**Kick-off: home service companion robot**

Families with a relative living alone want to look in by video and help from a distance. We will build an armless, wheeled companion robot, about waist high. It patrols the rooms, speaks, carries video calls, and works appliances that have infrared remote controls, on orders from its touch screen. We plan 50 a year.

Targets:
- Overall width at most 550 mm, for narrow doors. It must turn round in a 900 mm passage.
- Mass at most 30 kg, so that two people can carry it upstairs.
- Patrol at 0.5 m/s or more on hard floor and carpet, over 10 mm thresholds and up 5 degree ramps. Hair and carpet fibres must not stop it.
- 3.3 hours' running at a mean 64 W, on a 24 V system. Our 29.4 V charger connects by a plug, or through a dock (a separate project) that meets two contacts on the robot's front, 108 mm apart and 62 mm above the floor, the robot's left one positive.
- A screen of at least 8 inches, its middle 900 to 1,200 mm above the floor. A hand leaning on it with 30 N must neither tip nor damage the robot.
- It notices furniture ahead, table edges included, and stops at a stair's edge in both directions.
- A stop button cuts the drive without help from software. Stopped, the robot holds on a ramp. Switched off or run down, it can still be rolled aside by one adult.
- The battery can be changed with the outer skin in place.

Cost: €3,000 for parts and labour, and €15,000 for all tooling. We are a small builder of service machines with two fitters on this line, and we cannot write off large moulding tools.

The designer's answer:

**What the house asks of the drive**

I size at the 30 kg limit, which is 294 N. A 5 degree ramp takes 26 N, carpet at 5 per cent of the weight 15 N, and a gentle 0.5 m/s² start 15 N. On 280 mm wheels that is 56 N × 0.14 m / 2 = 3.9 N m at each wheel.

Turning in a passage calls for two driven wheels on one axis near the middle of the length, turned in opposite directions. The skirt then reaches about as far ahead of the axle as behind it.

**Motors beside the battery**

A 24 V, 40 W gear motor gives 2 N m at 150 rpm, too little on the wheel itself. A longer gearbox in line would cure that, but with brake and encoder each motor is already 159 mm long. Two of them would fill 318 mm along the axle, where the battery should lie low.

So each motor stands 146.5 mm from its axle, one ahead and one behind, and drives by a 15 mm wide toothed belt on 20 and 60 teeth. That gives 2 × 3 × 0.95 = 5.7 N m rated, about 10 N m at the peak, and 50 rpm, or 0.73 m/s. The robot cruises at 0.56 m/s.

At the peak the belt drives with 220 N (3.5 N m on a 15.9 mm radius) and, with its slack side, pulls the shaft with about 240 N; the gearhead bears 350 N. The wheel's weight goes elsewhere: a 15 mm steel axle runs in two 6002 bearings in a milled aluminium block. With 150 N on the wheel, the outer bearing sees 150 × 64.5 / 40 = 242 N, and the belt's peak puts 240 × 66.5 / 40 = 399 N on the inner one, both a small part of the static rating of about 2,850 N. A screw draws the motor's bracket along slots to tighten the belt.

**Standing firmly, yet crossing a ramp's foot**

Castors at the rear only would let a brake stop throw the robot forward. A castor mounted rigidly at each end fails too: the front roller touches 162 mm ahead of the axle, so a 5 degree ramp raises it 162 × tan 5° = 14 mm and lifts the driven wheels.

I mount two swivel castors rigidly at the rear, and one in front on a cranked steel arm. A spring holds the arm on its stop with 44 mm × 1.77 N/mm = 78 N. The roller can rise 16 mm before the arm meets a rubber buffer.

**Stopping without software**

Each motor has a spring-applied brake of 0.1 N m, which is 6 N m at the wheel through 60:1. A ramp asks 1.8 N m. One contact of the stop button drops the relay that feeds the drives; the other closes the brakes. A second button, held in, feeds the brakes straight from the battery and locks the drives out, so a stopped robot can be rolled, and a run-down one while the battery still has some charge.

Both brakes give 86 N at the floor, or 2.9 m/s² at 30 kg. From 0.56 m/s, with 35 ms of delay, the robot needs 20 + 55 = 75 mm, and the motors' rotors add a little. The front cliff sensors look at the floor 142 mm ahead of the front roller. In reverse, at 0.3 m/s, the same sum gives 26 mm, and I allow 33 mm, against at least 57 mm.

**Battery and charging**

The running time asks 64 × 3.3 = 211 Wh. Two sealed lead batteries of 12 V and 12 Ah hold 288 Wh. Lithium would save several kilograms, but the mass limit does not need that and lithium costs more, so lead wins. Its 7.5 kg also lies low, from 70 mm above the floor.

The pack stands on a tray that closes a hatch in the base. Four screws and two catches hold it, and its plug parts by itself. The rear socket and the two front contact screws both charge it, even with the main switch off.

The pack weighs 8.2 kg, and with the screws alone the last one would drop it on someone's hands. So a 3 mm steel catch at each end reaches 8 mm under the tray. The fitter slackens the catches' screws half a turn, takes out the tray's four, holds the pack with both hands and turns the catches away with the thumbs. Even with the whole 80 N on the tip of one catch, it sees 80 N × 16 mm / 11.4 mm³ = 112 MPa, half of what its steel bears.

On trestles under its two wheels alone the robot can tip. So a plywood stand, not in the model yet, goes with it, 300 mm high, which carries the castors too. Its 18 mm top has an opening of 180 × 300 mm under the hatch, and a 15 mm high strip round its edge. Two more strips of that height, 130 mm apart, lie ahead of and behind each driven wheel. The wheel meets them √(140² - 125²) = 63 mm from its middle, so the robot stands at most 2 mm out of place, and every roller at least 6 mm from the opening. Two people lift the robot on, switched off, so that the brakes hold it. When the pack is through the top, about 150 mm are left under it for the hands.

**A mast carries the head, not the skin**

The head could stand on the body, but a 30 N hand on the screen puts 22 N m at the deck's level, and I don't want that in a cemented plastic seam. So a 5 mm aluminium base carries four posts, a 4 mm deck, a 40 × 2 mm tube as mast, and a 4 mm head plate. Beside its cable port the mast sees about 17 MPa, and up to three times that at the hole's edge, against about 105 MPa where the weld has softened it.

The body stands on the base by four feet, and the head ends 1 mm above its collar. A bent flat tube rises from the head plate and holds a bought 9.7 inch monitor in a printed cradle, tilted 51 degrees, its middle 1,033 mm high.

**A skin for 50 a year**

Injection moulds for a body this size cost tens of thousands of euros each, more than the whole tooling limit. The body halves, wheel covers and head bowl are vacuum-formed from ABS over one-sided tools. The body is split on its middle plane, so each half is a draw of about 180 mm, trimmed to 162 mm, instead of one 535 mm deep.

Rings, frames, bezels, the head top and the sensor brackets have undercuts or odd angles, so they are printed in PA12 powder without tools. Metal plates and brackets are laser-cut, and bent where needed; axles, hubs and spacers are turned. A bent aluminium plate behind each wheel keeps hair and fibres from the belt.

**What it sees**

Six ultrasonic rangers look round the skirt. A seventh ranger shares the neck's glass with a camera and looks from level to 57 degrees up, for table edges. Eight infrared sensors watch the floor: four at the corners, and four through slits behind the tyres. The foot strip is a bumper that trips two switches; it is a feeler for a 0.1 m/s creep and does not cushion a blow at full speed.

**Leads, assembly and service**

Motor and sensor leads rise through bushings in the deck. Six leads run up the mast to a board in the head, and the screen's lead runs inside its post. No lead crosses a turning joint.

The order is: base with castors and sensors, drives, deck with boards and mast, body lowered over the mast, head, screen, wheels, and the pack last from below. Wheel covers unclip by hand. The boards on the deck are reached only with head and body off; I accept that to keep the skin plain.

**Check against the brief**

- Width: met, 496 mm over the covers.
- Turning: met. The cradle's corner swings furthest, about 355 mm from the axle's middle, so the circle is 710 mm.
- Mass: 25 kg estimated, to be weighed.
- Patrol speed: met, 0.56 m/s.
- Ramp: torque met, 3.9 N m against 5.7 N m; grip at the ramp's foot to be tested. There the front castor carries 103 N and the rear ones 95 N, which leaves 245 - 103 - 95 = 47 N on the driven wheels.
- Threshold: missed from a standstill, to be tested with a run-up. The lift is there, but from standstill the front roller asks about 78 × 20 / 15 = 104 N. The motors' peak gives 143 N, but the driven wheels then carry only about 90 N, and their grip gives less than that. The rear pair, lifting at 77 N, then asks 77 × 20 / 15 = 103 N in its turn. All three castors need larger rollers, their size to be worked out from the grip. The present ones already fill the height under the base and the room to swing, so base and skirt must be redrawn round them, and the front spring's sum below done again.
- Hair and fibres: to be tested. On 4 mm feet, like those of the other brackets, four sensor screws would stick 1 mm out of the plates behind the wheels; these feet are 5 mm thick, and the screws end flush.
- Running time: to be tested. It uses 73 per cent of the nominal charge, and lead gives less at this rate and with age.
- Charger and dock: contacts 108 mm apart and about 62 mm high, left one positive; the fit is to be tested with the dock. The rear socket takes a 5.5 × 2.5 mm plug; whether your charger has one is still to be asked.
- Screen size and height: met, 9.7 inches and 1,033 mm.
- 30 N on the screen: tipping met, 26 N m, or 29 N m at the cradle's upper edge, against 245 N × 157 mm = 38 N m with the rear rollers swung forward. The printed cradle and the sway are to be tested.
- Furniture and stairs: missed for low edges ahead and for people behind, otherwise to be tested. Ahead, the edge of a table or seat under about 500 mm lies below the neck ranger's view, and the skirt's front rangers, 42 mm up, aren't shown to see it: a ranger for that height must be added. Nothing looks up behind, where the screen overhangs the skirt by 67 mm. In reverse it could strike a seated person or a child, so a ranger must look up there too. For both rangers the place, the window and the way of the lead are to be worked out.
- Stop and holding on a ramp: met by the circuit and by 6 N m against 1.8 N m.
- Rolling by hand: missed with an empty pack, otherwise to be tested. The brakes open only with the pack in place and some charge left in it, and the push that the geared motors then ask is not yet known. The brakes need one hand release that opens both, can be held from outside by the person who pushes, and springs back; it may cost room beside the motors.
- Battery change: met, from below, with the robot on its stand. The catches hold the tray once its screws are out.
- Cost and tooling: not costed; both must be worked out against €3,000 and €15,000 before release. Lead batteries, formed skins and tool-free printing serve them.
- Speech, video calls and infrared remote control: loudspeaker, microphone, cameras and radio are drawn, to be tested in use. Of the infrared emitters only the window is drawn; their places and reach are to be worked out.

The front spring is my tightest compromise. Spring and weight hold 78 N × 162 mm + 245 N × 18 mm = 17 N m forward. The brakes' 86 N, at 217 mm below the centre of mass, would ask 18.6 N m; the motors' rotors take part of it, and I estimate 16.4 N m, still to be tested. A forward pull of 17 / 0.8 = 21 N on the head makes the robot nod. A stiffer spring would take weight off the driven wheels at a ramp's foot, so if the brake test fails, spring and brakes must be sized anew together.

To the buyer: the model that follows does not yet contain the changes I ask for above. All of them hold up its release. The one for reversing keeps people from harm, and those for thresholds, for low edges, for the infrared emitters and for an empty battery are needed to meet your brief.

design.py (build123d, millimetres) builds the pieces and their assembly, and ends with product, the parts list, where each made piece names the folder of its shop programs. Its other words: bodies: what moves as one, the first standing still; joins: how the copies of a body hold; joints: a tree, each at 0 in the pose drawn; stops: copies that meet at the end of a range; couples: gears, screws, belts and cables; followers: pushed along until they touch; rolls: how it runs on the floor; springs: their two ends; cables: drawn only; order: each copy with the way it comes from, and how far; show: about six seconds of the product at work; along: threaded on before the wire is fixed; yearly: how many are made in a year; spec: the ratings, loads, sizes and flows of such a product; drives: what moves each axis. Part 1 of 5:

FILE: design.py
"""Home service companion robot: two belt-driven wheels and three castors under a formed shell, and a touch screen over the head. The front is -y, its left is +x."""

import math
from bisect import bisect
from functools import cache

from build123d import *


def circle_of(diameter, count, start=0):
    """Places evenly round a circle."""
    return [tuple(Vector(diameter / 2, 0).rotate(Axis.Z, start + 360 * k / count))[:2] for k in range(count)]


def grid(width, depth):
    """The corners of a rectangle."""
    return [(sx * width / 2, sy * depth / 2) for sx in (1, -1) for sy in (1, -1)]


# ---- Skin
WALL = 3  # formed ABS
PRINT_WALL = 2.4
BOND = 0.12  # glue gap between a formed skin and what is bonded to it
SEAM = 0.08  # a trimmed edge stops so far short of what it meets
AXLE_Z = 140
SKIRT_Z, FENDER_Z = 35, 110  # lower edges of body and wheel covers
ARCH_Y = 196  # half the wheel arch, at the skirt's edge
DRUM_X, DRUM_R, DRUM_BLEND, DRUM_FLAT = 162, 184, 26, 18  # the body swells out to this circle at each wheel
NECK_Y, NECK_R = 96, 67
COLLAR_LOW, COLLAR_HIGH, COLLAR_SPIGOT = 570, 614, 8
COLLAR_L, COLLAR_SEAT_R, COLLAR_BORE_R = COLLAR_HIGH - COLLAR_LOW, NECK_R - WALL - 0.4, 61
COLLAR_SLIP = 1  # the head hangs on the mast, and its bowl ends so far above the collar's shoulder
RIM_LOW, RIM_HIGH = 846, 882
# Level sections: z, front, rear, half width, y of the widest line, fullness in front and behind (2 is an ellipse)
BODY = (
    (10, -276, 262, 143, 0, 8, 5),
    (130, -250, 256, 148, 0, 8, 5),
    (190, -235, 246, 148, 0, 6.5, 4.5),
    (235, -217, 232, 146, 0, 5, 3.6),
    (270, -194, 218, 145, 0, 4, 2.9),
    (305, -162, 202, 142, 0, 3.2, 2.2),
    (345, -119, 188, 128, 12, 2.6, 2),
    (385, -73, 179, 111, 34, 2.35, 2),
    (425, -35, 173, 93, 60, 2.2, 2.05),
    (465, -9, 169, 79, 79, 2.1, 2.05),
    (505, 10, 166, 72, 89, 2.05, 2.05),
    (540, 22, 164, 68, 94, 2.05, 2.05),
    (COLLAR_LOW, NECK_Y - NECK_R, NECK_Y + NECK_R, NECK_R, NECK_Y, 2.05, 2.05),
    (600, 32, 162, 66, NECK_Y, 2.05, 2.05),
)
RIM = ((RIM_LOW, -46, 226, 167, 88, 2.3, 2.3), (860, -48, 227, 169, 88, 2.3, 2.3), (RIM_HIGH, -41, 224, 166, 88, 2.3, 2.3))
BOWL = (
    (598, 30, 161, 66, NECK_Y, 2, 2),
    (COLLAR_HIGH, NECK_Y - NECK_R, NECK_Y + NECK_R, NECK_R, NECK_Y, 2, 2),
    (670, 23, 176, 75, 99, 2, 2),
    (720, 13, 193, 88, 102, 2, 2),
    (770, -3, 209, 107, 103, 2, 2),
    (803, -20, 218, 129, 98, 2.05, 2.05),
    (828, -36, 223, 152, 92, 2.2, 2.2),
    RIM[0],
    (862, -54, 228, 179, 85, 2.35, 2.35),
)
CROWN = (
    RIM[-1],
    (890, -29, 218, 163, 92, 2.3, 2.3),
    (898, -3, 205, 156, 100, 2.3, 2.3),
    (905, 29, 189, 143, 108, 2.3, 2.3),
    (910, 58, 172, 120, 114, 2.3, 2.3),
    (913, 82, 152, 80, 116, 2.3, 2.3),
    (914.5, 102, 130, 30, 116, 2.3, 2.3),
)
NOSE_AT, NOSE_TILT = (0, -8, 913), 6.5  # the wedge on the head
NOSE_TIP, NOSE_BACK = (14, 20), (102, 63)  # its two rounds: y, radius
NOSE_FLANK = ((-36, 26), (-26, 17), (-17, 11), (-9, 8), (-4, 6), (-1, 3), (0, 0))  # height, spread
PANE_LENGTH, PANE_FRONT, PANE_REAR, PANE_T = 105, 30, 116, 2
MIC_Y, PANE_PORT = 9, 2
FIN_AT, FIN_TURN = (63, 196), 60
FIN = ((885, 21, 15), (895, 20, 11), (903, 16, 8), (908, 10, 5), (909.5, 5, 2))  # z, half length, half width
SADDLE = ((884, 150, 54), (898, 128, 42), (907, 96, 29), (912, 68, 21))  # round the screen's post: z, width, depth
EYE_AT, EYE_TURN, EYE_TILT, EYE_SLANT, EYE_SIZE = (102, 39.5, 903.2), 26, 13, 16, (86, 46)
DOME_D, DOME_H = 25, 8
EYE_CAMERA_D, EYE_CAMERA_L, EYE_LENS_D = 14, 16, 10
LUG_W, LUG_H, ACCESS_D = 16, 12, 9  # the rim's lugs, and the driver's holes under them
TOP_SCREWS = [(s * x, y) for s in (1, -1) for x, y in ((128, 146), (60, 204))]
PLATE_SCREWS = [(s * x, y) for s in (1, -1) for x, y in ((108, 18), (100, 180))]
RING_IN, RING_OUT, RING_SHOULDER = 159, 180, 1.5  # x of the cover ring's two ends; its shoulder stops on the shell
COVER_R, COVER_DEPTH, COVER_WALL = 181, 68, 2.5
COVER_CROWN_R, COVER_EDGE_R, COVER_CONE = 650, 70, 22
LIP_R, LIP_NOTCH = 168, 3  # the clips catch behind this lip, in notches that keep the cover from turning
CLIP_ANGLES, CLIP_W = (5, 90, 175), 14
# The body stands on the base by four feet, and touches the chassis nowhere else. Feet, rings and collar are bonded in one jig
FRONT_FEET, REAR_FEET = ([(x, y), (-x, y)] for x, y in ((80, -228), (28, 236)))
FOOT_W, FOOT_H, FOOT_SLIDE = 14, 20, 5  # the front feet locate the body, and the rear ones slide in slots
SEAM_STRAP_W, SEAM_STRAP_TOP, SEAM_PAD = 30, 240, (80, 45)
FACE_TILT = 27  # panel opening, sound holes and lens look this far up
OPENING_TOP, OPENING_HALF, OPENING_KNEE, OPENING_FOOT = 359, 54, 250, 82  # the opening widens below the knee
FRAME_W, PANEL_SINK, FRAME_DEPTH = 10, 6, 12
PANEL_FOOT_Z, PANEL_TONGUE = 49, 5
CONTACT_X, CONTACT_Z, CONTACT_HOLE, INSERT_L = 54, 62, 6.6, 8
SOUND_Z, SOUND_HOLE, SOUND_RINGS = 405, 3, ((0, 1), (19, 9), (37, 13))  # radius, holes
# The loudspeaker lies along the skin, close behind it: 11 cm3 of air and the holes pass speech to 3.5 kHz
SPEAKER_TILT, SPEAKER_SINK, SPEAKER_GASKET, SPEAKER_FLANGE = 44, 7, 1.2, 0.8
BAFFLE_D, BAFFLE_LAND, BAFFLE_DEPTH, BAFFLE_GAP = 92, 4.5, 12, 1
LENS_Z, LENS_D, GLASS_D = 501, 22, 19
CAMERA_SINK, CAMERA_PITCH, CAMERA_LENS_D = 22, 28, 8  # 32 mm board camera
LENS_OFFSET = 4.7  # camera and neck ranger share the glass, so far below and above its middle
SERVICE_Z, SERVICE_TILT, SERVICE_SIZE, SERVICE_SINK, SERVICE_WALL = 292, 20, (104, 76, 8), 24, 3.5
SERVICE_FLOOR, BUTTON_FLOOR = 2, 4
START_AT, SWITCH_AT, FUSE_AT, JACK_AT = (-28, 0), (22, 15), (9, -15), (34, -15)
STOP_Z, STOP_SEAT_D, STOP_HOLE_D, BUTTON_SEAT_H = 780, 60, 35, 2.5  # the stop button stands on the back of the head
RELEASE_Z, RELEASE_SEAT_D, RELEASE_HOLE_D = 715, 42, 30  # under it, a button lifts the brakes while it is held
RADIO_AT, SHELF_SIZE = (-136, 92), (52, 60, 3)  # the aerial lies 35 clear of the head plate

# ---- Touch screen; its sizes count from the middle of the glass
SCREEN_AT, SCREEN_TILT = (0, 257, 1033), 51
SCREEN_SIZE, SCREEN_CORNER, SCREEN_LIT = (241, 186, 9), 10, (197, 148)  # 9.7 inch
SCREEN_GAP = 1  # round the glass, which lies on foam tape in its case
CRADLE_SIZE, CRADLE_CORNER, CRADLE_WINDOW, CRADLE_T = (262, 198), 6, (231, 171), 3
CRADLE_SLIT, CRADLE_SLIT_Y = (58, 5), 54  # for the screen's buttons
CRADLE_SCREWS = [(s * 126, y) for s in (1, -1) for y in (-90, 0, 90)]
VESA_SCREWS, VESA_DEPTH = grid(75, 75), 6  # VESA 75, M4
CRADLE_PAD, CRADLE_SOCKET, LEAD_PORT = (110, 150, 7), (-70, 12), 20  # the socket's two ends
STALK_W, STALK_T, STALK_WALL, STALK_Y, STALK_BEND_R = 40, 15, 2, 207, 60  # the post is a flat tube
STALK_END, STALK_SCREWS = -14, [(0, -28), (0, -58)]
STALK_PORT_D, STALK_PORT_Z = 14, 881
STALK_FOOT, STALK_FOOT_SCREWS = (84, 56, 5), [(s * 32, y) for s in (1, -1) for y in (-41, -3)]
STALK_BACK = STALK_Y + STALK_T / 2

# ---- Wheel drive; lengths along the axle count from the robot's middle
WHEEL_W, WHEEL_X, WHEEL_RIM_R, WHEEL_BOSS = 36, 184, 122, 10
AXLE_D, SEAT_D, SLIP_D, SHOULDER_D = 15, 15.01, 14.97, 20  # bearing seats ground to k6
RELIEF_D, RELIEF_W = 14.6, 1.5  # the grinding wheel runs out here
BEARING_D, BEARING_W, BEARING_X = 32, 9, (115, 155)  # 6002
BLOCK_X, BLOCK_L, BLOCK_W, BLOCK_THROAT = 112, 56, 48, 28
GROOVE_D, GROOVE_W = 33.7, 1.3  # DIN 472 32 x 1.2
BLOCK_ROWS, BLOCK_PITCH, DOWEL_D, DOWEL_DEPTH = (121, 143), 32, 4, 7
DOWEL_SLOT_X, DOWEL_HOLE_X = BLOCK_ROWS  # the outboard dowel places the block; the inboard one squares it, in a slot that takes up their pitch
DOWEL_SLOT_W, DOWEL_SLIDE, DOWEL_EDGE = 4.04, 1, 0.3  # for ISO 2338 4 m6
PULLEY_X, PULLEY_L, PULLEY_HUB = 83, 28, 8
BELT_PITCH, BELT_W, BELT_TEETH, SMALL_TEETH, LARGE_TEETH, BELT_CENTRES = 5, 15, 100, 20, 60, 146.53  # HTD 500-5M-15
HUB_X, HUB_L, HUB_D, HUB_FLANGE_D, HUB_FLANGE_T, HUB_PCD = 170, 28, 28, 60, 10, 44
KEY_SINK, KEYWAY_TO = 3, 9.8  # DIN 6885
KEY_X = (PULLEY_X + PULLEY_L / 2, HUB_X + HUB_L / 2)
AXLE_ENDS = (PULLEY_X + 0.5, HUB_X + HUB_L - 0.5)
SHOULDER_X = BEARING_X[1] + BEARING_W
SPACER_L = BEARING_X[1] - BEARING_X[0] - BEARING_W
INNER_SPACER, OUTER_SPACER, PULLEY_SPACER = (20, 15.2, SPACER_L), (31.8, 28, SPACER_L), (20, 15.2, BEARING_X[0] - PULLEY_X - PULLEY_L)  # outside, bore, length
MOTOR_X, GEARHEAD_D, GEARHEAD_L = 70, 52, 50  # its two ball bearings bear 350 N; the belt pulls 140, and 240 at the peak
MOTOR_D, MOTOR_L, BRAKE_L, ENCODER_L = 42, 67, 28, 14
MOTOR_PILOT, MOTOR_PCD, MOTOR_SHAFT, MOTOR_SHAFT_L, MOTOR_FLAT_L = 28, 40, 12, 32, 26
BRACKET_T, BRACKET_W, BRACKET_FOOT, BRACKET_TOP, BRACKET_ADJUST = 3, 52, 60, 26, 8
BRACKET_SCREWS = [(across, x) for across in (-12, 12) for x in (88, 118)]
BELT_X = PULLEY_X + (PULLEY_L - PULLEY_HUB) / 2
DRAW_Z, DRAW_TAB_W, DRAW_TAB_H = 16, 20, 25  # a screw in the belt's plane draws the bracket's tab toward the tension lug; it is turned only until the belt pulls 140 N
DRAW_TAB_Y = BRACKET_W / 2 + BRACKET_T
TENSION_Y, TENSION_W, TENSION_FOOT, TENSION_SCREWS = 184, 30, 21, [(-8, 15), (8, 15)]
MOTOR_BACK, BELT_LAND = GEARHEAD_L + MOTOR_L + BRAKE_L + ENCODER_L, 0.57
MOTOR_SCREWS, HUB_SCREWS = circle_of(MOTOR_PCD, 4, 45), circle_of(HUB_PCD, 3, 60)
BLOCK_SCREWS = [(s * BLOCK_PITCH / 2, x) for s in (1, -1) for x in BLOCK_ROWS]
TAP_DEPTH, TAP_DRILLED = 16, 20  # blind M6 holes
SPACER_EDGE, PIN_EDGE, FLANGE_EDGE, AXLE_EDGE, COLLAR_EDGE = 0.3, 0.5, 0.6, 0.8, 1  # lead-in chamfers

# ---- Chassis
BASE_Z, BASE_T = 70, 5
BASE_TOP = BASE_Z + BASE_T
AXLE_RISE = AXLE_Z - BASE_TOP
BASE_HALF = ((112, -236), (132, -184), (154, -168), (154, 168), (130, 184), (112, 222), (92, 238), (50, 247))
CABLE_HOLES, CABLE_HOLE_D = [(s * 119, y) for s in (1, -1) for y in (-45, 55)], 20
BUSHING_D, BUSHING_BORE, BATTERY_HOLE = 23, 17, (-68, 72)
BASE_BUSHINGS = [CABLE_HOLES[0], *CABLE_HOLES[2:]]
UPPER_CLIPS, LOWER_CLIPS = grid(272, 256), [(133, -97), (-133, -97), (-133, 108)]
WELL_X, WELL_T, WELL_R, WELL_FOOT, WELL_FOOT_L = 156, 3, 177, 22, 224
WELL_NOTCH, WELL_LOW = BLOCK_W + 3, 3 * WELL_T - AXLE_RISE  # the notch over the bearing block; the wings' lower edge, from the axle
PLATE_EDGE = 0.3  # the open edges of base and well plates are broken so far on both faces
WELL_SCREWS = [(along, 141) for along in (-100, -40, 40, 100)]
POST_D, POST_L, POSTS = 14, 130, [(s * 120, y) for s in (1, -1) for y in (-85, NECK_Y)]
DECK_Z, DECK_T, DECK_W, DECK_Y = BASE_TOP + POST_L, 4, 276, (-170, 150)
DECK_TOP = DECK_Z + DECK_T
BATTERY_SIZE, BATTERY_Y = (151, 98, 95), 14  # 12 V 12 Ah lead battery; the middle of the pair
TERMINAL_X, TERMINAL_Y = -60, 30
PACK_W, PACK_L = BATTERY_SIZE[0] + 2, 2 * BATTERY_SIZE[1] + 2  # room for the largest pair
TRAY_T, TRAY_H, TRAY_EARS, TRAY_SCREWS = 3, 20, (130, 264), grid(100, 238)
CATCH_T, CATCH_W, CATCH_L, CATCH_OFF, CATCH_SPACER = 3, 12, 10, 8, (9, 4.3, TRAY_T + 0.2)  # a catch turns on its screw, 8 off the tray's end, and reaches 8 under it
PAD_SIZE, PAD_T, PAD_SQUEEZE = (36, 60), 6, 1.5
STRAP_T, STRAP_W, STRAP_FOOT = 2, 40, 20
STRAP_SPAN = 2 * (PAD_T - PAD_SQUEEZE + BATTERY_SIZE[1])
STRAP_H = PAD_T - PAD_SQUEEZE + BATTERY_SIZE[2]
STRAP_SCREWS = [(x, s * 115) for s in (1, -1) for x in (-11, 11)]
PACK_FUSE_X, PACK_PLUG_X = -11, 8  # the pack plugs itself into a socket under the deck as it is pushed home
PACK_PLUG, PACK_FLANGE, PACK_SOCKET = (12, 24, 26), (16, 46, 4), (18, 30, 19)
PACK_PLUG_SCREWS, PACK_TAB_Z = [(0, -19), (0, 19)], 9
MAST_D, MAST_WALL, MAST_PORT_D, MAST_PORT_Z = 40, 2, 20, 262
GROMMET_D, GROMMET_BORE, GROMMET_LIP = 24, 15, 1.5
FLANGE_D, FLANGE_T, FLANGE_HUB_D, FLANGE_L, FLANGE_PCD, FLANGE_BORE, FLANGE_FLOOR = 88, 10, 50, 26, 70, 34, 5
FLANGE_SOCKET, FLANGE_SCREWS = MAST_D + 0.2, circle_of(FLANGE_PCD, 4, 45)
HEAD_PLATE_Z, HEAD_PLATE_T = RIM_LOW + LUG_H, 4
HEAD_PLATE_W, HEAD_PLATE_Y = 92, (-3, STALK_BACK)
HEAD_ARM_W = 28  # the arms bear the robot when it is lifted by its head
MAST_Z = DECK_TOP + FLANGE_FLOOR
MAST_L = HEAD_PLATE_Z - FLANGE_FLOOR - MAST_Z

# ---- Castors
# The robot stands on its wheels and two rigid rear castors. The front castor just meets the floor, on an arm that a spring holds on its stop:
# it stays there in a brake stop, and gives way to a ramp or a threshold, which are taken forward
CASTOR_Y, REAR_CASTORS = -185, [(52, 198), (-52, 198)]
PILOT_D, PILOT_H, PILOT_HOLE = 21, 6, 8
REBOUND_X, REBOUND_SLOT, REBOUND_POST = 24, (14, 7.5), (8.7, 6, 16)  # the rebound screw sets the front castor's height, by +-3
REBOUND_LEAN = 3  # set low, the screw leans toward the spring, and its slot runs on so far that way
REBOUND_PAD, REBOUND_WASHER = (18, 6, 4), (18, 6.4, 1.6)
SWING_X, SWING_Z, SWING_D, SWING_FLAT = 103, 50.5, 16, 5  # bright bar h9; its flats lie so far above the axis
HANGER_Y, HANGER_SIZE, HANGER_PITCH, HANGER_PLAY = 112, (40, 16, 30), 28, 0.3
SET_COLLAR = (28, SWING_D, 12)  # DIN 705 A 16
ARM_T, ARM_W, ARM_NECK_W, ARM_END_W = 4, 66, 48, 36
ARM_KNEE, ARM_TAPER, ARM_TAIL = 38, (68, 85), 117  # along x, from the castor
ARM_CRANK = BASE_Z - SWING_Z - SWING_FLAT
ARM_SCREWS = [(SWING_X, -10), (SWING_X, 10)]
SWING_ENDS, SWING_FLAT_L = (CASTOR_Y - ARM_END_W / 2, HANGER_Y + 10), ARM_END_W + 1
BUFFER_D, BUFFER_TIP_D, BUFFER_X, BUFFER_H = 12, 10, 63, 3
WINDOW_X, WINDOW_SIZE = 10, (92, 72)
BRIDGE_T, BRIDGE_W, BRIDGE_SPAN, BRIDGE_H, BRIDGE_FOOT = 3, 40, 87, 39, 20
BRIDGE_SCREWS = grid(116, 24)
CASTOR_SPRING = dict(wire=2, outer=26, active_coils=6.5, free_length=84, fitted_length=BASE_T + BRIDGE_H - ARM_T)  # 1.8 N/mm, 80 N

# ---- Sensors
# All lie inside the body and above the skirt's edge. A station is the x, y and heading of a sensor's face
RANGER, RECEIVER, CLIFF, NECK_RANGER, SEAT_WALL = (10, 18), (10, 12), (12, 20), (8, 10), 2.2  # diameter, length
SENSOR_FOOT, SENSOR_PEG, SENSOR_SCREW, HANGER_HOLE_D = (12, 4), 12, 27, 4.2  # a bracket's foot; its peg and its screw lie so far behind the face
WELL_SEAT_FOOT = (12, 5)  # thicker, so that the screw ends flush with the well plate
# The corners' cliff sensors look out under the skirt, at the floor 142 ahead of the front roller and at least 57 behind the rear ones
CLIFF_STATIONS, CLIFF_DROP, CLIFF_TILT = [(97, -241, 0), (-97, -241, 0), (110, 215, 180), (-110, 215, 180)], 26, 55
# Behind each well plate two more look through slits, at the floor 47 outside the tyre, ahead of it and behind
WELL_STATIONS, WELL_DROP, WELL_TILT, WELL_SLIT = [(-153, 14), (153, 14)], 12, 35, (22, 7)
# Two rangers look out through the wheel arches, and two through holes in the back
SIDE_STATIONS, REAR_STATIONS, RANGER_DROP, RANGER_HOLE_D = [(150, -150, 90), (-150, 150, -90)], [(62, 246, 170), (-62, 246, -170)], 20, 20
# Two rangers and the docking receivers look out between front panel and foot strip
BAR_RANGERS, BAR_RECEIVERS, BAR_EYE_Z = [(46, -248, 15), (-46, -248, -15)], [(30, -249, 0), (-30, -249, 0)], 41.5
BAR_SIZE, BAR_Y, BAR_WEB, BAR_SCREWS = (106, 8, 13), -242, (32, 5), [(10, -228.5), (-10, -228.5)]

# ---- Foot strip
STRIP_W, STRIP_T, STRIP_Z, STRIP_FRONT = 152, 1.5, 32, -272
STRIP_SLOTS, STRIP_SLOT, STRIP_SLOT_PITCH, STRIP_SLOT_Y = 5, (18, 4), 29, -262
STRIP_REAR, TAB_Y, TAB_W, STRIP_ROOM = -251, -244, 20, 3
ROD_X, ROD_Z, ROD_D, ROD_L, ROD_TAP, ROD_DRILLED, ROD_WASHER = 66, 41, 8, 116, 10, 14, (25, 5.3, 1.5)
# The strip gives way until it lies behind the skirt, which then takes the blow. Within 300 of an obstacle the robot creeps at 0.1 m/s, and stops in 4
BUMP_TRAVEL, GUIDE_SCREWS, GUIDE_POST, GUIDE_FIN = 15, (21, 97), (9, 12), 3
BUMP_HELD, BUMP_ADJUST = 8.7, 2.4  # the rod's washer holds the lever so far from the switch's holes, and lets it trip at 9.1; slots take up its +-0.8
BUMP_SWITCH_AT, BUMP_TURN = (3.2, ROD_L - BUMP_HELD, 16), 9.1  # the lever is held so many degrees in
BUMPER_SPRING = dict(wire=0.8, outer=10.6, active_coils=11, free_length=52, fitted_length=40)

# ---- Boards: middle, size, and where each socket stands on the board
BOARD_T, BOARD_CORNER, BOARD_HOLE, BOARD_INSET, STANDOFF_D, STANDOFF_L = 1.6, 2, 3.2, 4.5, 4.2, 10
BOARDS = {
    "power": ((-50, 18, DECK_Z + STANDOFF_L), (112, 66)),
    "driver": ((58, 18, DECK_Z + STANDOFF_L), (96, 66)),
    "controller": ((0, -51, DECK_Z + STANDOFF_L), (150, 68)),
    "computer": ((0, -127, DECK_Z + STANDOFF_L), (100, 72)),  # Pico-ITX
    "head": ((0, 30, HEAD_PLATE_Z + STANDOFF_L), (80, 56)),
}
SOCKETS = {
    "power": {"battery": (-40, 26), "switch": (-25, 26), "drives": (43, 17), "stop": (11, 2), "panel": (-51, 10), "dock": (-51, -5), "computer": (26, -27), "logic": (51, -11)},
    "driver": {"supply": (0, 26), "left motor": (-24, 26), "right motor": (24, 26), "control": (0, -27)},
    "controller": {
        **{f"{kind} {k + 1}": ((-1) ** k * x, y) for kind, places in {
            "ranger": [(66, -20)] * 2 + [(66, 20)] * 2 + [(66, 0)] * 2,
            "cliff": [(66, -10)] * 2 + [(66, 10)] * 2 + [(50, 0)] * 2 + [(50, 20)] * 2,
            "receiver": [(50, -20)] * 2,
            "bump": [(50, -10)] * 2,
        }.items() for k, (x, y) in enumerate(places)},
        "left encoder": (-49, 10), "right encoder": (49, 10), "supply": (-28, 27), "head": (0, 27), "driver": (28, 27), "computer": (0, -28), "speaker": (-28, -28),
        "neck ranger": (-35, -8),
    },
    "computer": {name: (-36 + 12 * k, 29) for k, name in enumerate(("supply", "camera", "controller", "left eye", "right eye", "radio", "screen"))},
    "head": {
        "trunk": (0, 23), "microphone": (0, -22), "left eye": (34, 0), "right eye": (-34, 0), "radio": (-19, 14), "stop": (19, 13), "release": (32, 13), "screen": (22, -22),
        "left eye trunk": (25, 0), "right eye trunk": (-25, 0), "radio trunk": (-19, 23), "stop trunk": (19, 23), "screen trunk": (22, -13),
    },
}
# The shrouded JST VH sockets, by their number of ways; each has a peg beside its first pin
VH_PITCH, VH_PEG, VH_PEG_D = 3.96, (-1.5, 3.4), 1.4
VH_WAYS = {"power": {"battery": 2, "switch": 3, "drives": 4}, "driver": {"supply": 4, "left motor": 5, "right motor": 5}}

# ---- Fasteners. The metric screws of drives, castors, bumper and frame go in with medium thread-locker, which isn't drawn
SCREWS = {
    "Block screw": "ISO4762 M6x16", "Post screw": "ISO4762 M6x16", "Wheel screw": "ISO4762 M5x20", "Bracket screw": "ISO7380 M5x10", "Motor screw": "ISO4762 M5x10",
    "Tension screw": "ISO4762 M5x20", "Axle screw": "ISO7380 M6x12", "Flange screw": "ISO7380 M6x12", "Contact screw": "ISO7380 M6x12", "Castor screw": "ISO7380 M6x12",
    "Bridge screw": "ISO7380 M4x8", "Strap screw": "ISO7380 M4x8", "Well screw": "ISO7380 M4x8", "Strip screw": "ISO7380 M5x10", "Shell screw": "ISO7380 M5x12",
    "Tray screw": "ISO7380 M6x12", "Catch screw": "ISO7380 M4x12", "Clip screw": "ISO7380 M4x8", "Lug screw": "ISO7380 M4x8", "Rod screw": "ISO7380 M5x10", "Arm screw": "ISO7380 M6x16",
    "Swing screw": "ISO4762 M5x35", "Collar screw": "ISO4026 M6x8", "Sensor screw": "ISO7380 M4x8", "Rear castor screw": "ISO7380 M5x8", "Rebound screw": "ISO4762 M6x45",
    "Foot screw": "ISO7380 M5x12", "Cradle screw": "ISO7380 M4x8", "Screen screw": "ISO7380 M4x12", "Bezel screw": "TAPPING 2.9x9.5", "Plug screw": "ISO7380 M3x6", "Socket screw": "ISO7380 M3x8",
    "Board screw": "ISO7380 M3x6", "Large set screw": "ISO4026 M6x12", "Small set screw": "ISO4026 M4x6", "Hanger screw": "TAPPING 3.5x16", "Rim screw": "TAPPING 3.5x16",
    "Head screw": "TAPPING 3.5x22", "Speaker screw": "TAPPING 2.2x4.5", "Camera screw": "TAPPING 2.2x9.5", "Switch screw": "ISO4762 M2x12",
}
HEADS = {  # diameter, height
    ("ISO4762", 2): (3.8, 2), ("ISO4762", 5): (8.5, 5), ("ISO4762", 6): (10, 6), ("ISO7380", 3): (5.7, 1.65), ("ISO7380", 4): (7.6, 2.2), ("ISO7380", 5): (9.5, 2.75),
    ("ISO7380", 6): (10.5, 3.3), ("TAPPING", 2.2): (4.2, 1.8), ("TAPPING", 2.9): (5.5, 2.4), ("TAPPING", 3.5): (6.6, 2.9),
}
CLINCH = {4: (5.4, 7.9, 2), 5: (6.4, 8.7, 2), 6: (8.7, 11, 4)}  # shank, outside, height
WASHER_M5, CRADLE_INSERT_L = (10, 5.3, 1), 5

# ---- Bought units, from their data sheets
# Nylon P-clip
PCLIP_D = 6  # diameter of the bundle that it holds
PCLIP_W = 10  # width of the band
PCLIP_T = 1.2  # thickness of the band
PCLIP_BEND = 1  # inner radius of the upper leg's bend
PCLIP_HOLE = 4.4  # screw hole
PCLIP_HX = 11  # from the bundle's axis to the screw
PCLIP_END = 16  # from the bundle's axis to the legs' end
# Parallel key, DIN 6885 A
KEY_B = 5  # width
KEY_H = 5  # height
KEY_L = 20  # length over the round ends
KEY_CHAMFER = 0.3  # chamfer of the long edges
# Swivel castor
CASTOR_D = 50  # wheel diameter
CASTOR_W = 20  # tread width
CASTOR_H = 70  # total height, floor to plate top
CASTOR_PL = 60  # plate length
CASTOR_PW = 60  # plate width
CASTOR_PT = 2  # plate thickness
CASTOR_HX = 48  # bolt holes apart, along the plate's length
CASTOR_HY = 48  # bolt holes apart, along its width
CASTOR_HOLE = 6.2  # bolt hole
CASTOR_OFF = 23  # axle behind the swivel axis
CASTOR_HUB = 25  # hub length, between the fork's legs
CASTOR_AXLE = 6  # axle bolt
CASTOR_T = 2  # fork sheet thickness
CASTOR_RACE = 40  # diameter of the swivel bearing
CASTOR_RH = 8  # height of the swivel bearing
# Bump switch
BUMP_HX = -8.6  # lever's hinge along x
BUMP_HY = 7.6  # lever's hinge above the mounting holes
BUMP_REACH = 16  # lever's length from its hinge
BUMP_LIFT = 12.5  # lever's slope at rest
BUMP_WIDE = 3.6  # lever width
BUMP_ROLLER = 0  # roller diameter, 0 for a plain lever
BUMP_RISE = 0  # roller's axis above the lever
BUMP_L = 19.8  # case length
BUMP_H = 10.2  # case height
BUMP_T = 6.4  # case thickness
BUMP_BELOW = 2.9  # mounting holes above the case's foot
BUMP_PITCH = 9.5  # between the mounting holes
BUMP_HOLE = 2.35  # mounting hole
BUMP_PX = -2.5  # plunger from the middle, along x
BUMP_PD = 2  # plunger diameter
BUMP_TX = [-8, 0.8, 8]  # terminals along x
BUMP_TERM_W = 3.2  # terminal width
BUMP_TERM_L = 6.4  # terminal length
BUMP_TERM_T = 0.5  # terminal thickness
BUMP_EYE = 1.6  # hole in the terminal, 0 for none
# Loudspeaker
SPEAKER_W = 40  # frame's width, both ways
SPEAKER_DEEP = 18  # depth behind the flange
SPEAKER_CUT = 37  # cut-out
SPEAKER_PITCH = 33  # between the screw holes, both ways
SPEAKER_HOLE = 3.2  # screw hole
SPEAKER_TRAY = 8  # basket depth
SPEAKER_MAG = 30  # magnet diameter
SPEAKER_MAG_T = 6  # magnet thickness
SPEAKER_MAG_ID = 14  # magnet's hole
SPEAKER_PLATE = 2  # thickness of each steel plate at the magnet
# Emergency stop
STOP_D = 22  # threaded body in the hole
STOP_COLLAR = 29.5  # collar diameter
STOP_COLLAR_H = 11  # collar height
STOP_HEAD = 40  # mushroom head diameter
STOP_HEAD_H = 19  # head height
STOP_RISE = 39  # head's top above the panel, without a key
STOP_TRAVEL = 5  # travel to the latch
STOP_KEY_D = 0  # lock barrel in the head, 0 for twist release
STOP_PANEL = 2  # panel thickness that it is drawn for
STOP_MAX_PANEL = 5  # thickest panel
STOP_NUT = 29  # fixing ring diameter
STOP_NUT_H = 6  # fixing ring height
STOP_DEEP = 47  # depth behind the panel's front, without solder tabs
STOP_BLOCK_W = 10  # width of one contact block
STOP_BLOCK_L = 38  # length of the contact blocks
STOP_BLOCKS = 2  # contact blocks side by side
STOP_SCREW = 5.5  # head of a terminal screw, turned from behind (0: solder tabs)
STOP_TERM_W = 0  # solder tab's width (0: screw terminals)
STOP_TERM_T = 0  # solder tab's thickness
STOP_TERM_L = 0  # solder tab's length
# Start button
START_BARREL = 16  # barrel thread, major diameter
START_HEAD = 18  # head diameter
START_HEAD_H = 2  # head height
START_BUTTON = 12  # button diameter
START_RAISE = 0.3  # how far the button stands above the head
START_TRAVEL = 2.5  # button travel
START_THREAD_L = 15  # threaded length behind the panel's front
START_DEPTH = 26  # depth behind the panel's front, without the tabs
START_TABS = [(-4, 0), (0, 0), (4, 0)]  # tabs' places, x and y
START_TAB_L = 7  # tab length
START_NUT = 18  # nut across flats
START_PANEL = 2  # panel thickness for which the nut is drawn
# Main switch
MAIN_L = 31  # rim length, in front of the panel
MAIN_W = 25  # rim width
MAIN_RIM = 2.2  # rim thickness
MAIN_CUT_L = 28.5  # cut-out length
MAIN_CUT_W = 22  # cut-out width
MAIN_PANEL_MIN = 0.8  # thinnest panel
MAIN_PANEL_MAX = 3  # thickest panel
MAIN_DEPTH = 17  # body depth behind the panel's front, without the tabs
MAIN_TILT = 8  # tilt of the rocker to either side
MAIN_TAB_W = 6.3  # width of the push-on tabs
MAIN_TAB_L = 9  # length of the tabs
MAIN_TABS = [[0, 0], [10, 0]]  # tabs' places, x and y
# Charging socket
JACK_PIN = 2.45  # centre pin
JACK_MOUTH = 6.3  # opening for the plug
JACK_FLANGE = 13.8  # flange diameter
JACK_FLANGE_H = 2  # flange height
JACK_NECK = 12  # major diameter of the neck's thread
JACK_FLATS = 11  # across the neck's two flats
JACK_LEN = 14  # neck length behind the panel's front
JACK_DEEP = 10  # depth that the plug enters
JACK_PANEL = 2  # panel thickness as drawn
JACK_NUT = 14  # nut, across flats
JACK_NUT_H = 4.3  # nut height
JACK_TAGS = [[0, 0], [0, -4], [0, 4]]  # solder tags, as [x, y]: centre pin, sleeve, switch
JACK_TAG = [2.2, 0.4, 4.5]  # tag: width, thickness, length
# Microphone
MIC_D = 6  # diameter of the can
MIC_H = 2.7  # height of the can, without terminals and cloth (0.2)
MIC_FELT = 4.4  # diameter of the dust cloth
MIC_PORT = 0.8  # sound hole under the cloth
MIC_PITCH = 2.2  # between the terminals
MIC_PAD = 1.3  # solder pad
MIC_PAD_T = 0.2  # how far the solder stands out behind
MIC_PIN_D = 0.4  # pin diameter (a capsule without pins: within the solder)
MIC_PIN_L = 0.2  # how far the pins stand out behind (without pins: the solder's height)

BOTTOM = (Align.CENTER, Align.CENTER, Align.MIN)
TOP = (Align.CENTER, Align.CENTER, Align.MAX)


# ================================================================ The skin
def row_at(rows, z):
    """The section at height z, on smooth curves through the rows."""
    k = min(max(bisect([r[0] for r in rows], z) - 1, 0), len(rows) - 2)
    before, a, b, after = rows[max(k - 1, 0)], rows[k], rows[k + 1], rows[min(k + 2, len(rows) - 1)]
    step = b[0] - a[0]
    t = (z - a[0]) / step
    sizes = []
    for i in range(1, 7):
        leave, arrive = step * (b[i] - before[i]) / (b[0] - before[0]), step * (after[i] - a[i]) / (after[0] - a[0])
        sizes.append((1 - t) ** 2 * ((1 + 2 * t) * a[i] + t * leave) + t**2 * ((3 - 2 * t) * b[i] + (t - 1) * arrive))
    return sizes


@cache
def skin_point(rows, z, angle):
    """The point of the outside at height z, angle degrees round from the front."""
    front, rear, half, widest, full_front, full_rear = row_at(rows, z)
    s, c = math.sin(math.radians(angle)), math.cos(math.radians(angle))
    n, depth = (full_front, widest - front) if c > 0 else (full_rear, rear - widest)
    reach = (abs(s) ** n + abs(c) ** n) ** (-1 / n)
    x, y = half * s * reach, widest - depth * c * reach
    if rows is BODY:
        y += x * c * reach * math.tan(math.radians(min(n - 0.8, 3)))  # draft toward the side, most on the flattest walls
        away = 2 * math.tanh((math.hypot(y, z - AXLE_Z) - DRUM_R) / DRUM_BLEND + 0.55) - 1  # 0 on the drum's circle, 1 far outside it
        if away > 0:
            x *= DRUM_X / (abs(x) + (DRUM_X - abs(x)) * away)
        else:  # inside the circle it runs out to a flat, which is cut away
            x = DRUM_X + DRUM_FLAT * math.tanh(away * (x - DRUM_X) * DRUM_X / x / DRUM_FLAT)
    return Vector(x, y, z)


def skin_normal(rows, z, angle):
    level = skin_point(rows, z, angle + 0.5) - skin_point(rows, z, angle - 0.5)
    return level.cross(skin_point(rows, z + 1, angle) - skin_point(rows, z - 1, angle)).normalized()


def skin_section(rows, z, under=0):
    """The level outline that lies so far under the skin. Of the body it is the left half, reaching a little past the middle."""
    half, points = rows is BODY, []
    for angle in range(-6, 187, 2) if half else range(-180, 180, 10):
        source = z
        for _ in range(3):
            source = z + under * skin_normal(rows, source, angle).Z
        p = skin_point(rows, source, angle) - skin_normal(rows, source, angle) * under
        points.append(Vector(p.X, p.Y, z))
    curve = Edge.make_spline(points, periodic=not half, parameters=list(range(len(points) + (not half))))
    return Wire([curve, Edge.make_line(points[-1], points[0])] if half else [curve])


@cache
def skin(rows, low, high, under=0):
    """The solid inside the skin, lofted through sections about 8 apart."""
    count = max(round((high - low) / 8), 2)
    return Solid.make_loft([skin_section(rows, low + (high - low) * k / count, under) for k in range(count + 1)])


def layer(low, high, from_x=-400):
    """All that lies between two heights."""
    return Solid.make_box(800, 800, high - low, Plane((from_x, -400, low)))


@cache
def body_half(under=0):
    """The left half of the body as a solid. One that lies under the skin runs past the seam, the skirt and the neck."""
    return skin(BODY, SKIRT_Z - 20, COLLAR_LOW + 20, under) & layer(SKIRT_Z - 2 * under, COLLAR_LOW + 2 * under, -under / 2)


def front_point(x, z):
    """The point of the body's front at x and z."""
    low, high = 0, 60
    while high - low > 0.001:
        middle = (low + high) / 2
        low, high = (middle, high) if skin_point(BODY, z, middle).X < x else (low, middle)
    return skin_point(BODY, z, low)


def face_plane(z, tilt=FACE_TILT):
    return Plane(skin_point(BODY, z, 0), (1, 0, 0), Vector(0, -1, 0).rotate(Axis.X, -tilt))


def stations(places, z):
    return [Location((x, y, z), (0, 0, heading)) for x, y, heading in places]


# A sensor's face lies on z = 0 of its seat, and looks along z
RANGER_SEAT, CLIFF_SEAT, WELL_SEAT = (Location((0, 0, -drop), (turn, 0, 0)) for drop, turn in ((RANGER_DROP, 90), (CLIFF_DROP, 180 - CLIFF_TILT), (WELL_DROP, 90 - WELL_TILT)))
ON_CLIFF_BRACKET = stations(CLIFF_STATIONS, BASE_Z)
ON_RANGER_BRACKET = [at * Rot(0, 180, 0) for at in stations(REAR_STATIONS, BASE_TOP)] + stations(SIDE_STATIONS, BASE_Z)
BAR_SEATS = [at * Rot(90, 0, 0) for at in stations(BAR_RANGERS + BAR_RECEIVERS, BAR_EYE_Z)]
REAR_EYES = [Plane(at * RANGER_SEAT) for at in ON_RANGER_BRACKET[:2]]
FACE, SOUND, LENS, BAFFLE = face_plane(SKIRT_Z), face_plane(SOUND_Z), face_plane(LENS_Z), face_plane(SOUND_Z, SPEAKER_TILT)
SERVICE = Plane(skin_point(BODY, SERVICE_Z, 180), (-1, 0, 0), Vector(0, 1, 0).rotate(Axis.X, SERVICE_TILT))
NAPE, SCRUFF = (Plane(skin_point(BOWL, z, 180), (-1, 0, 0), skin_normal(BOWL, z, 180)) for z in (STOP_Z, RELEASE_Z))
SCREEN = Location(SCREEN_AT, (SCREEN_TILT, 0, 0))
ON_RADIO = Location((*RADIO_AT, RIM_LOW + LUG_H), (0, 0, 90))
AXLE = Plane.YZ.shift_origin((0, 0, AXLE_Z))  # z runs out along the left axle, y is up
NOSE = Plane(NOSE_AT, (1, 0, 0), Vector(0, 0, 1).rotate(Axis.X, NOSE_TILT))
EYES = [Pos(s * EYE_AT[0], *EYE_AT[1:]) * Rot(0, 0, s * EYE_TURN) * Rot(EYE_TILT, 0, s * EYE_SLANT) for s in (1, -1)]
SOUND_HOLES = [(r * math.sin(k * math.tau / n), r * math.cos(k * math.tau / n)) for r, n in SOUND_RINGS for k in range(n)]


def opening_edge(z):
    """The panel opening's edge at height z, as seen from FACE: across, along and out."""
    spread = (max(OPENING_KNEE - z, 0) / (OPENING_KNEE - SKIRT_Z)) ** 2
    return FACE.to_local_coords(front_point(OPENING_HALF + (OPENING_FOOT - OPENING_HALF) * spread, z))


OPENING = [opening_edge(z) for z in range(SKIRT_Z - 20, OPENING_TOP + 30, 22)]
OPENING_END = opening_edge(OPENING_TOP).Y


def opening_outline(inset, start=OPENING[0].Y + 1, end=None):
    """The panel opening on FACE, drawn in by inset."""
    end = end or OPENING_END - inset
    with BuildSketch() as outline:
        with BuildLine():
            left, right = (Spline([(s * (p.X - inset), p.Y) for p in OPENING]) for s in (1, -1))
            Line(left @ 0, right @ 0)
            Line(left @ 1, right @ 1)
        make_face()
        with Locations((0, (start + end) / 2)):
            Rectangle(400, end - start, mode=Mode.INTERSECT)
        fillet(outline.vertices().group_by(Axis.Y)[-1], 3)
    return outline.sketch


def opening_prism(inset, **ends):
    return Solid.extrude(FACE.offset(-40) * opening_outline(inset, **ends).face(), FACE.z_dir * 120)


def panel_curve(depth):
    """The front's curve in side view, so deep under the opening's edge."""
    edge = Edge.make_spline([FACE.from_local_coords((0, p.Y, p.Z)) for p in OPENING])
    return Edge.make_spline([edge @ (k / 30) - Vector(1, 0, 0).cross(edge % (k / 30)) * depth for k in range(31)])


def panel_layer(shallow, deep):
    """A curved slab right across the front, between two depths."""
    a, b = panel_curve(shallow), panel_curve(deep)
    side = Face(Wire([a, Edge.make_line(a @ 1, b @ 1), b, Edge.make_line(b @ 0, a @ 0)]))
    return Solid.extrude(Pos(-100, 0, 0) * side, (200, 0, 0))


def contact_places():
    """The two charging contacts, square on the panel's face."""
    curve = panel_curve(PANEL_SINK)
    t = min((k / 400 for k in range(100)), key=lambda t: abs((curve @ t).Z - CONTACT_Z))
    return [Plane(curve @ t + (s * CONTACT_X, 0, 0), (1, 0, 0), Vector(1, 0, 0).cross(curve % t)).location for s in (1, -1)]


CONTACTS = contact_places()


def arch_outline():
    """The body's side opening on AXLE: the drum's circle, open downward below the cover."""
    drop = AXLE_Z - FENDER_Z
    chord = math.sqrt(DRUM_R**2 - drop**2)
    with BuildSketch() as arch:
        with BuildLine():
            ThreePointArc((chord, -drop), (0, DRUM_R), (-chord, -drop))
            Polyline((-chord, -drop), (-ARCH_Y, SKIRT_Z - AXLE_Z - 10), (ARCH_Y, SKIRT_Z - AXLE_Z - 10), (chord, -drop))
        make_face()
    return arch.sketch


# ================================================================ Body
@cache
def make_left_shell():
    with BuildPart() as shell:
        add(body_half() & layer(0, COLLAR_LOW - SEAM, SEAM))
        add(body_half(WALL), mode=Mode.SUBTRACT)
        extrude(AXLE * arch_outline(), amount=200, dir=AXLE.z_dir, mode=Mode.SUBTRACT)
        add(opening_prism(0), mode=Mode.SUBTRACT)
        with BuildSketch(SOUND):
            with Locations([p for p in SOUND_HOLES if p[0] >= 0]):
                Circle(SOUND_HOLE / 2)
        with BuildSketch(LENS):
            Circle(LENS_D / 2)
        with BuildSketch(SERVICE):
            RectangleRounded(*SERVICE_SIZE)
        with BuildSketch(REAR_EYES[0]):
            Circle(RANGER_HOLE_D / 2)
        extrude(amount=30, both=True, mode=Mode.SUBTRACT)
    return shell.part


def make_right_shell():
    with BuildPart() as shell:
        mirror(make_left_shell(), about=Plane.YZ)
    return shell.part


def lap(prism, wall):
    """The left half of a flange that is bonded inside the skin, across the seam."""
    return (prism & body_half(WALL + BOND) & layer(SKIRT_Z, COLLAR_LOW, 0)) - body_half(WALL + BOND + wall)


def body_foot(screw, root):
    """Reaches in from the skin at root and stands on the base; it takes an M5 insert from below."""
    with BuildPart() as foot:
        with BuildSketch(Plane.XY.offset(BASE_TOP)):
            SlotCenterPoint(root, screw, FOOT_W)
        extrude(amount=FOOT_H)
        add(body_half(WALL + BOND + BAFFLE_GAP), mode=Mode.INTERSECT)
        with Locations((*screw, BASE_TOP)):
            Cylinder(3, INSERT_L + 2, align=BOTTOM, mode=Mode.SUBTRACT)
    return foot.part


def make_seam_strap():
    """Backs the seam where the rear skirt is flat and takes knocks, and carries the body's rear feet."""
    with BuildPart() as cross:
        for z, width, height in ((SKIRT_Z + 3, SEAM_STRAP_W, SEAM_STRAP_TOP - SKIRT_Z - 3), (BASE_TOP, *SEAM_PAD)):
            with Locations((0, 0, z)):
                Box(width, 300, height, align=(Align.CENTER, Align.MIN, Align.MIN))
    with BuildPart() as strap:
        add(lap(cross.part, SERVICE_WALL))
        add(body_foot(REAR_FEET[0], (REAR_FEET[0][0], skin_point(BODY, BASE_TOP, 180).Y)))
        mirror(about=Plane.YZ)
    return strap.part


def make_panel_frame():
    """Laps both shells round the front opening, and carries the sunk panel and the body's front feet."""
    land = PANEL_SINK - 1.4
    with BuildPart() as bevel:
        for p in OPENING:
            with BuildSketch(Plane(FACE.from_local_coords((0, p.Y, p.Z - land)), (1, 0, 0), -FACE.y_dir)):
                floor, mouth = p.X - FRAME_W, p.X + 1.7 * FRAME_W
                Polygon((-floor, 0), (floor, 0), (mouth, 3 * land), (-mouth, 3 * land), align=None)
        loft()
        lintel = opening_edge(OPENING_TOP - 7)
        split(bisect_by=Plane(FACE.from_local_coords((0, lintel.Y, lintel.Z - land)), z_dir=FACE.z_dir * 1.4 - FACE.y_dir))
    with BuildPart() as frame:
        add(opening_prism(0.25) & body_half() & panel_layer(-15, FRAME_DEPTH))
        add(lap(opening_prism(-8) - opening_prism(2, start=OPENING[0].Y + 2), PRINT_WALL))
        add(body_foot(FRONT_FEET[0], tuple(front_point(opening_edge(BASE_TOP + FOOT_H).X - 3, BASE_TOP))[:2]))
        mirror(about=Plane.YZ)
        add(bevel.part & opening_prism(0.75), mode=Mode.SUBTRACT)
        add(opening_prism(FRAME_W + 0.05, end=OPENING_END - FRAME_W - 1) & panel_layer(-20, PANEL_SINK + 1), mode=Mode.SUBTRACT)
        add(opening_prism(FRAME_W - 0.1, end=OPENING_END - FRAME_W + PANEL_TONGUE + 2.5) & panel_layer(PANEL_SINK - 0.6, PANEL_SINK + WALL + 0.1), mode=Mode.SUBTRACT)
        add(opening_prism(FRAME_W + 7, start=42), mode=Mode.SUBTRACT)
        add(opening_prism(FRAME_W - 0.2) & layer(0, PANEL_FOOT_Z), mode=Mode.SUBTRACT)  # the front sensors look out here
        with Locations((0, STRIP_FRONT, STRIP_Z + STRIP_T)):
            Box(STRIP_W + 2 * STRIP_ROOM, 60, 2 * STRIP_ROOM, mode=Mode.SUBTRACT)
        with Locations([place * Pos(0, 0, -PANEL_SINK + 1) for place in CONTACTS]):
            Cylinder(7, 6.05, align=TOP)  # for the contacts' inserts
            Cylinder(3.5, 20, mode=Mode.SUBTRACT)
    return frame.part


def panel_outline():
    return opening_outline(FRAME_W + 0.5, start=opening_edge(PANEL_FOOT_Z).Y, end=OPENING_END - FRAME_W + PANEL_TONGUE)


def make_front_panel():
    front = Face.extrude(Pos(-100, 0, 0) * panel_curve(PANEL_SINK), (200, 0, 0)) & Solid.extrude(FACE.offset(-40) * panel_outline().face(), FACE.z_dir * 120)
    with BuildPart() as panel:
        thicken(front.face(), amount=WALL, normal_override=-FACE.z_dir)
        with Locations(CONTACTS):
            Cylinder(CONTACT_HOLE / 2, 12, mode=Mode.SUBTRACT)
    return panel.part

def make_speaker_mount():
    """The loudspeaker's baffle. It follows the skin, and leaves a thin way for the sound to the outer holes."""
    with BuildPart() as gap:
        with Locations(BAFFLE):
            Cylinder(BAFFLE_D / 2 - BAFFLE_LAND, 2 * BAFFLE_DEPTH)
        add(body_half(WALL + BOND + BAFFLE_GAP), mode=Mode.SUBTRACT)
    with BuildPart() as mount:
        with Locations(BAFFLE):
            Cylinder(BAFFLE_D / 2, 2 * BAFFLE_DEPTH)
        add(body_half(WALL + BOND), mode=Mode.INTERSECT)
        add(gap.part, mode=Mode.SUBTRACT)
        split(bisect_by=Plane.YZ)
        mirror(about=Plane.YZ)
        with BuildSketch(BAFFLE.offset(-SPEAKER_SINK)):
            RectangleRounded(SPEAKER_W + 2, SPEAKER_W + 2, 4)
        extrude(amount=-BAFFLE_DEPTH, mode=Mode.SUBTRACT)
        with Locations(BAFFLE):
            Hole(SPEAKER_CUT / 2 - 1, BAFFLE_DEPTH)
        with Locations(BAFFLE.offset(-SPEAKER_SINK - SPEAKER_GASKET)):
            with GridLocations(SPEAKER_PITCH, SPEAKER_PITCH, 2, 2):
                Cylinder(2.8, SPEAKER_GASKET, align=BOTTOM)
                Cylinder(0.85, SPEAKER_SINK, align=BOTTOM, mode=Mode.SUBTRACT)
    return mount.part


def make_lens_bezel():
    """The black ring in the neck; behind its glass it carries the camera and the neck ranger."""
    camera = LENS.location * Pos(0, -LENS_OFFSET)
    with BuildPart() as bezel:
        with BuildSketch(Plane(camera).offset(-12)):
            RectangleRounded(36, 42, 4)
        extrude(amount=20)
        add(body_half(WALL + BOND), mode=Mode.INTERSECT)
        split(bisect_by=Plane.YZ)
        mirror(about=Plane.YZ)
        with Locations(LENS):
            Cylinder(LENS_D / 2 - 0.2, 11, align=TOP)
            Hole(GLASS_D / 2 + 0.15, 1.2)
            with Locations((0, -LENS_OFFSET)):
                Hole(CAMERA_LENS_D / 2 + 0.2, 20)
            with Locations((0, LENS_OFFSET)):
                Hole(NECK_RANGER[0] / 2 + 0.1, 20)
        with Locations(camera * Pos(0, 0, -CAMERA_SINK)):
            with GridLocations(CAMERA_PITCH, CAMERA_PITCH, 2, 2):
                Cylinder(2.8, CAMERA_SINK - 11.5, align=BOTTOM)
                Cylinder(0.85, 9.5, align=BOTTOM, mode=Mode.SUBTRACT)
    return bezel.part


def make_service_plate():
    """A tray in the back for start button, main switch, fuse and charging socket."""
    width, height, corner = SERVICE_SIZE

    def prism(inset, depth):
        with BuildPart() as block:
            with BuildSketch(SERVICE.offset(-depth)):
                RectangleRounded(width - 2 * inset, height - 2 * inset, corner - inset)
            extrude(amount=60)
        return block.part

    with BuildPart() as plate:
        add(prism(BOND, SERVICE_SINK + BUTTON_FLOOR) & body_half())
        add(lap(prism(-7, 40), SERVICE_WALL))
        mirror(about=Plane.YZ)
        add(prism(BOND + SERVICE_WALL, SERVICE_SINK), mode=Mode.SUBTRACT)
        with Locations(SERVICE.location * Pos(-6, 0, -SERVICE_SINK - SERVICE_FLOOR)):  # the floor stays thick only round the start button
            Box(width, height, BUTTON_FLOOR - SERVICE_FLOOR, align=(Align.MIN, Align.CENTER, Align.MAX), mode=Mode.SUBTRACT)
        with BuildSketch(SERVICE.offset(-SERVICE_SINK)):
            for at, d in ((START_AT, START_BARREL + 0.3), (FUSE_AT, 15.3), (JACK_AT, 12.3)):
                with Locations(at):
                    Circle(d / 2)
            with Locations(SWITCH_AT):
                Rectangle(MAIN_CUT_L, MAIN_CUT_W)
        extrude(amount=-BUTTON_FLOOR, mode=Mode.SUBTRACT)
    return plate.part


# ================================================================ Wheel covers: z runs outward from the ring's outer face, y is up
def cover_dome(under, start):
    """The solid inside the cover's face, or inside one that lies under it."""
    lean = math.radians(COVER_CONE)
    foot = COVER_R - under / math.cos(lean)
    with BuildPart() as dome:
        with BuildSketch(Plane.XZ) as half:
            Polygon((0, start), (foot - start * math.tan(lean), start), (foot - 90 * math.tan(lean), 90), (0, 90), align=None)
            with Locations((0, COVER_DEPTH - COVER_CROWN_R)):
                Circle(COVER_CROWN_R - under, mode=Mode.INTERSECT)
            fillet(half.vertices().sort_by(Axis.X)[-2], COVER_EDGE_R - under)
        revolve(axis=Axis.Z)
    return dome.part.rotate(Axis.Z, -90)


FENDER_EDGE = Plane((0, FENDER_Z - AXLE_Z, 0), z_dir=(0, 1, 0))


def make_wheel_cover():
    with BuildPart() as cover:
        add(cover_dome(0, SEAM))
        add(cover_dome(COVER_WALL, -1), mode=Mode.SUBTRACT)
        split(bisect_by=FENDER_EDGE)
    return cover.part


def make_cover_ring():
    """Bonded in the shell's side opening, up to its shoulder; its lip takes the cover's clips."""
    length, outer, shoulder = RING_OUT - RING_IN, DRUM_R - BOND, DRUM_X + 0.4 - RING_OUT
    spigot = COVER_R - COVER_WALL - 0.4
    with BuildPart() as ring:
        with BuildSketch(Plane.YZ.rotated((0, 0, 180))):
            Polygon((outer - FLANGE_EDGE, -length), (outer, FLANGE_EDGE - length), (outer, shoulder), (DRUM_R + RING_SHOULDER, shoulder), (DRUM_R + RING_SHOULDER, shoulder + 1), (COVER_R, 0),
                    (spigot, 0), (spigot - 1.3, 3), (spigot - 3, 3), (spigot - 3, 0), (LIP_R - LIP_NOTCH, 0),
                    (LIP_R - LIP_NOTCH, -PRINT_WALL), (COVER_R - 2, -PRINT_WALL), (outer - PRINT_WALL, shoulder + 1), (outer - PRINT_WALL, -length), align=None)
        revolve(axis=Axis.Z)
        split(bisect_by=FENDER_EDGE)
        with BuildSketch():
            for angle in CLIP_ANGLES:
                Rectangle(COVER_R, CLIP_W + 0.5, rotation=angle, align=(Align.MIN, Align.CENTER))
            Circle(LIP_R, mode=Mode.INTERSECT)
        extrude(amount=-PRINT_WALL, mode=Mode.SUBTRACT)
    return ring.part


def make_cover_clip():
    """Bonded inside the cover. Its barb snaps behind the ring's lip, and a 45 degree ramp lets go at a pull of about 45 N."""
    arm, catch, sweep = LIP_R - 0.2, 0.15 - PRINT_WALL, math.degrees(CLIP_W / LIP_R)
    with BuildPart() as clip:
        with BuildSketch(Plane.XZ.rotated((0, 0, -sweep / 2))):
            Polygon((arm - 2, catch - 7), (arm - 0.8, catch - 7), (arm + 1.3, catch - 1.8), (arm + 1.3, catch - 1.3), (arm, catch), (arm, 13), (COVER_R, 13),
                    (COVER_R, 26), (arm - 3.2, 26), align=None)
        revolve(axis=Axis.Z, revolution_arc=sweep)
        add(cover_dome(COVER_WALL + BOND, -10), mode=Mode.INTERSECT)
    return clip.part


# ================================================================ Neck and head
def make_neck_collar():
    """Joins the two shells at the top and seats the head bowl."""
    with BuildPart() as collar:
        with Locations((0, 0, COLLAR_L / 2)):
            Cylinder(COLLAR_SEAT_R, COLLAR_L + 2 * COLLAR_SPIGOT)
            chamfer(collar.edges().filter_by(GeomType.CIRCLE), COLLAR_EDGE)
            Cylinder(NECK_R, COLLAR_L)
            Hole(COLLAR_BORE_R)
    return collar.part


def bowl_solid(under=0):
    return skin(BOWL, COLLAR_HIGH - 10, RIM_LOW + 10, under)


def make_head_bowl():
    with BuildPart() as bowl:
        add(bowl_solid() & layer(COLLAR_HIGH + COLLAR_SLIP, RIM_LOW - SEAM))
        add(bowl_solid(WALL), mode=Mode.SUBTRACT)
        with Locations([(x, y, RIM_LOW) for x, y in TOP_SCREWS]):
            Cylinder(ACCESS_D / 2, 200, mode=Mode.SUBTRACT)
        for place, d in ((NAPE, STOP_HOLE_D), (SCRUFF, RELEASE_HOLE_D)):
            with Locations(place):
                Cylinder(d / 2, 20, mode=Mode.SUBTRACT)
    return bowl.part


def button_seat(place, outside, hole, barrel):
    """A button's flat ground, bonded in that hole in the back of the head bowl."""
    with BuildPart() as seat:
        with Locations(place.offset(BUTTON_SEAT_H)):
            Cylinder(outside / 2, 12, align=TOP)
            fillet(seat.faces().sort_by(Axis(place.location))[-1].edges(), 1.5)
        add(bowl_solid(-BOND), mode=Mode.SUBTRACT)
        with Locations(place.offset(BUTTON_SEAT_H)):
            Cylinder(hole / 2 - BOND, 8, align=TOP)
            Hole(barrel / 2 + 0.15, 10)
        with Locations(place.offset(BUTTON_SEAT_H - BUTTON_FLOOR)):
            Cylinder(hole / 2 - 2.5, 10, align=TOP, mode=Mode.SUBTRACT)  # room for the nut
    return seat.part


def make_stop_seat():
    return button_seat(NAPE, STOP_SEAT_D, STOP_HOLE_D, STOP_D)


def make_release_seat():
    return button_seat(SCRUFF, RELEASE_SEAT_D, RELEASE_HOLE_D, START_BARREL)


def rim_prism(z, under, low, high):
    """The rim's outline at z, drawn in by under, between two heights."""
    return Solid.extrude(Pos(0, 0, low - z) * Face(skin_section(RIM, z, under)), (0, 0, high - low))
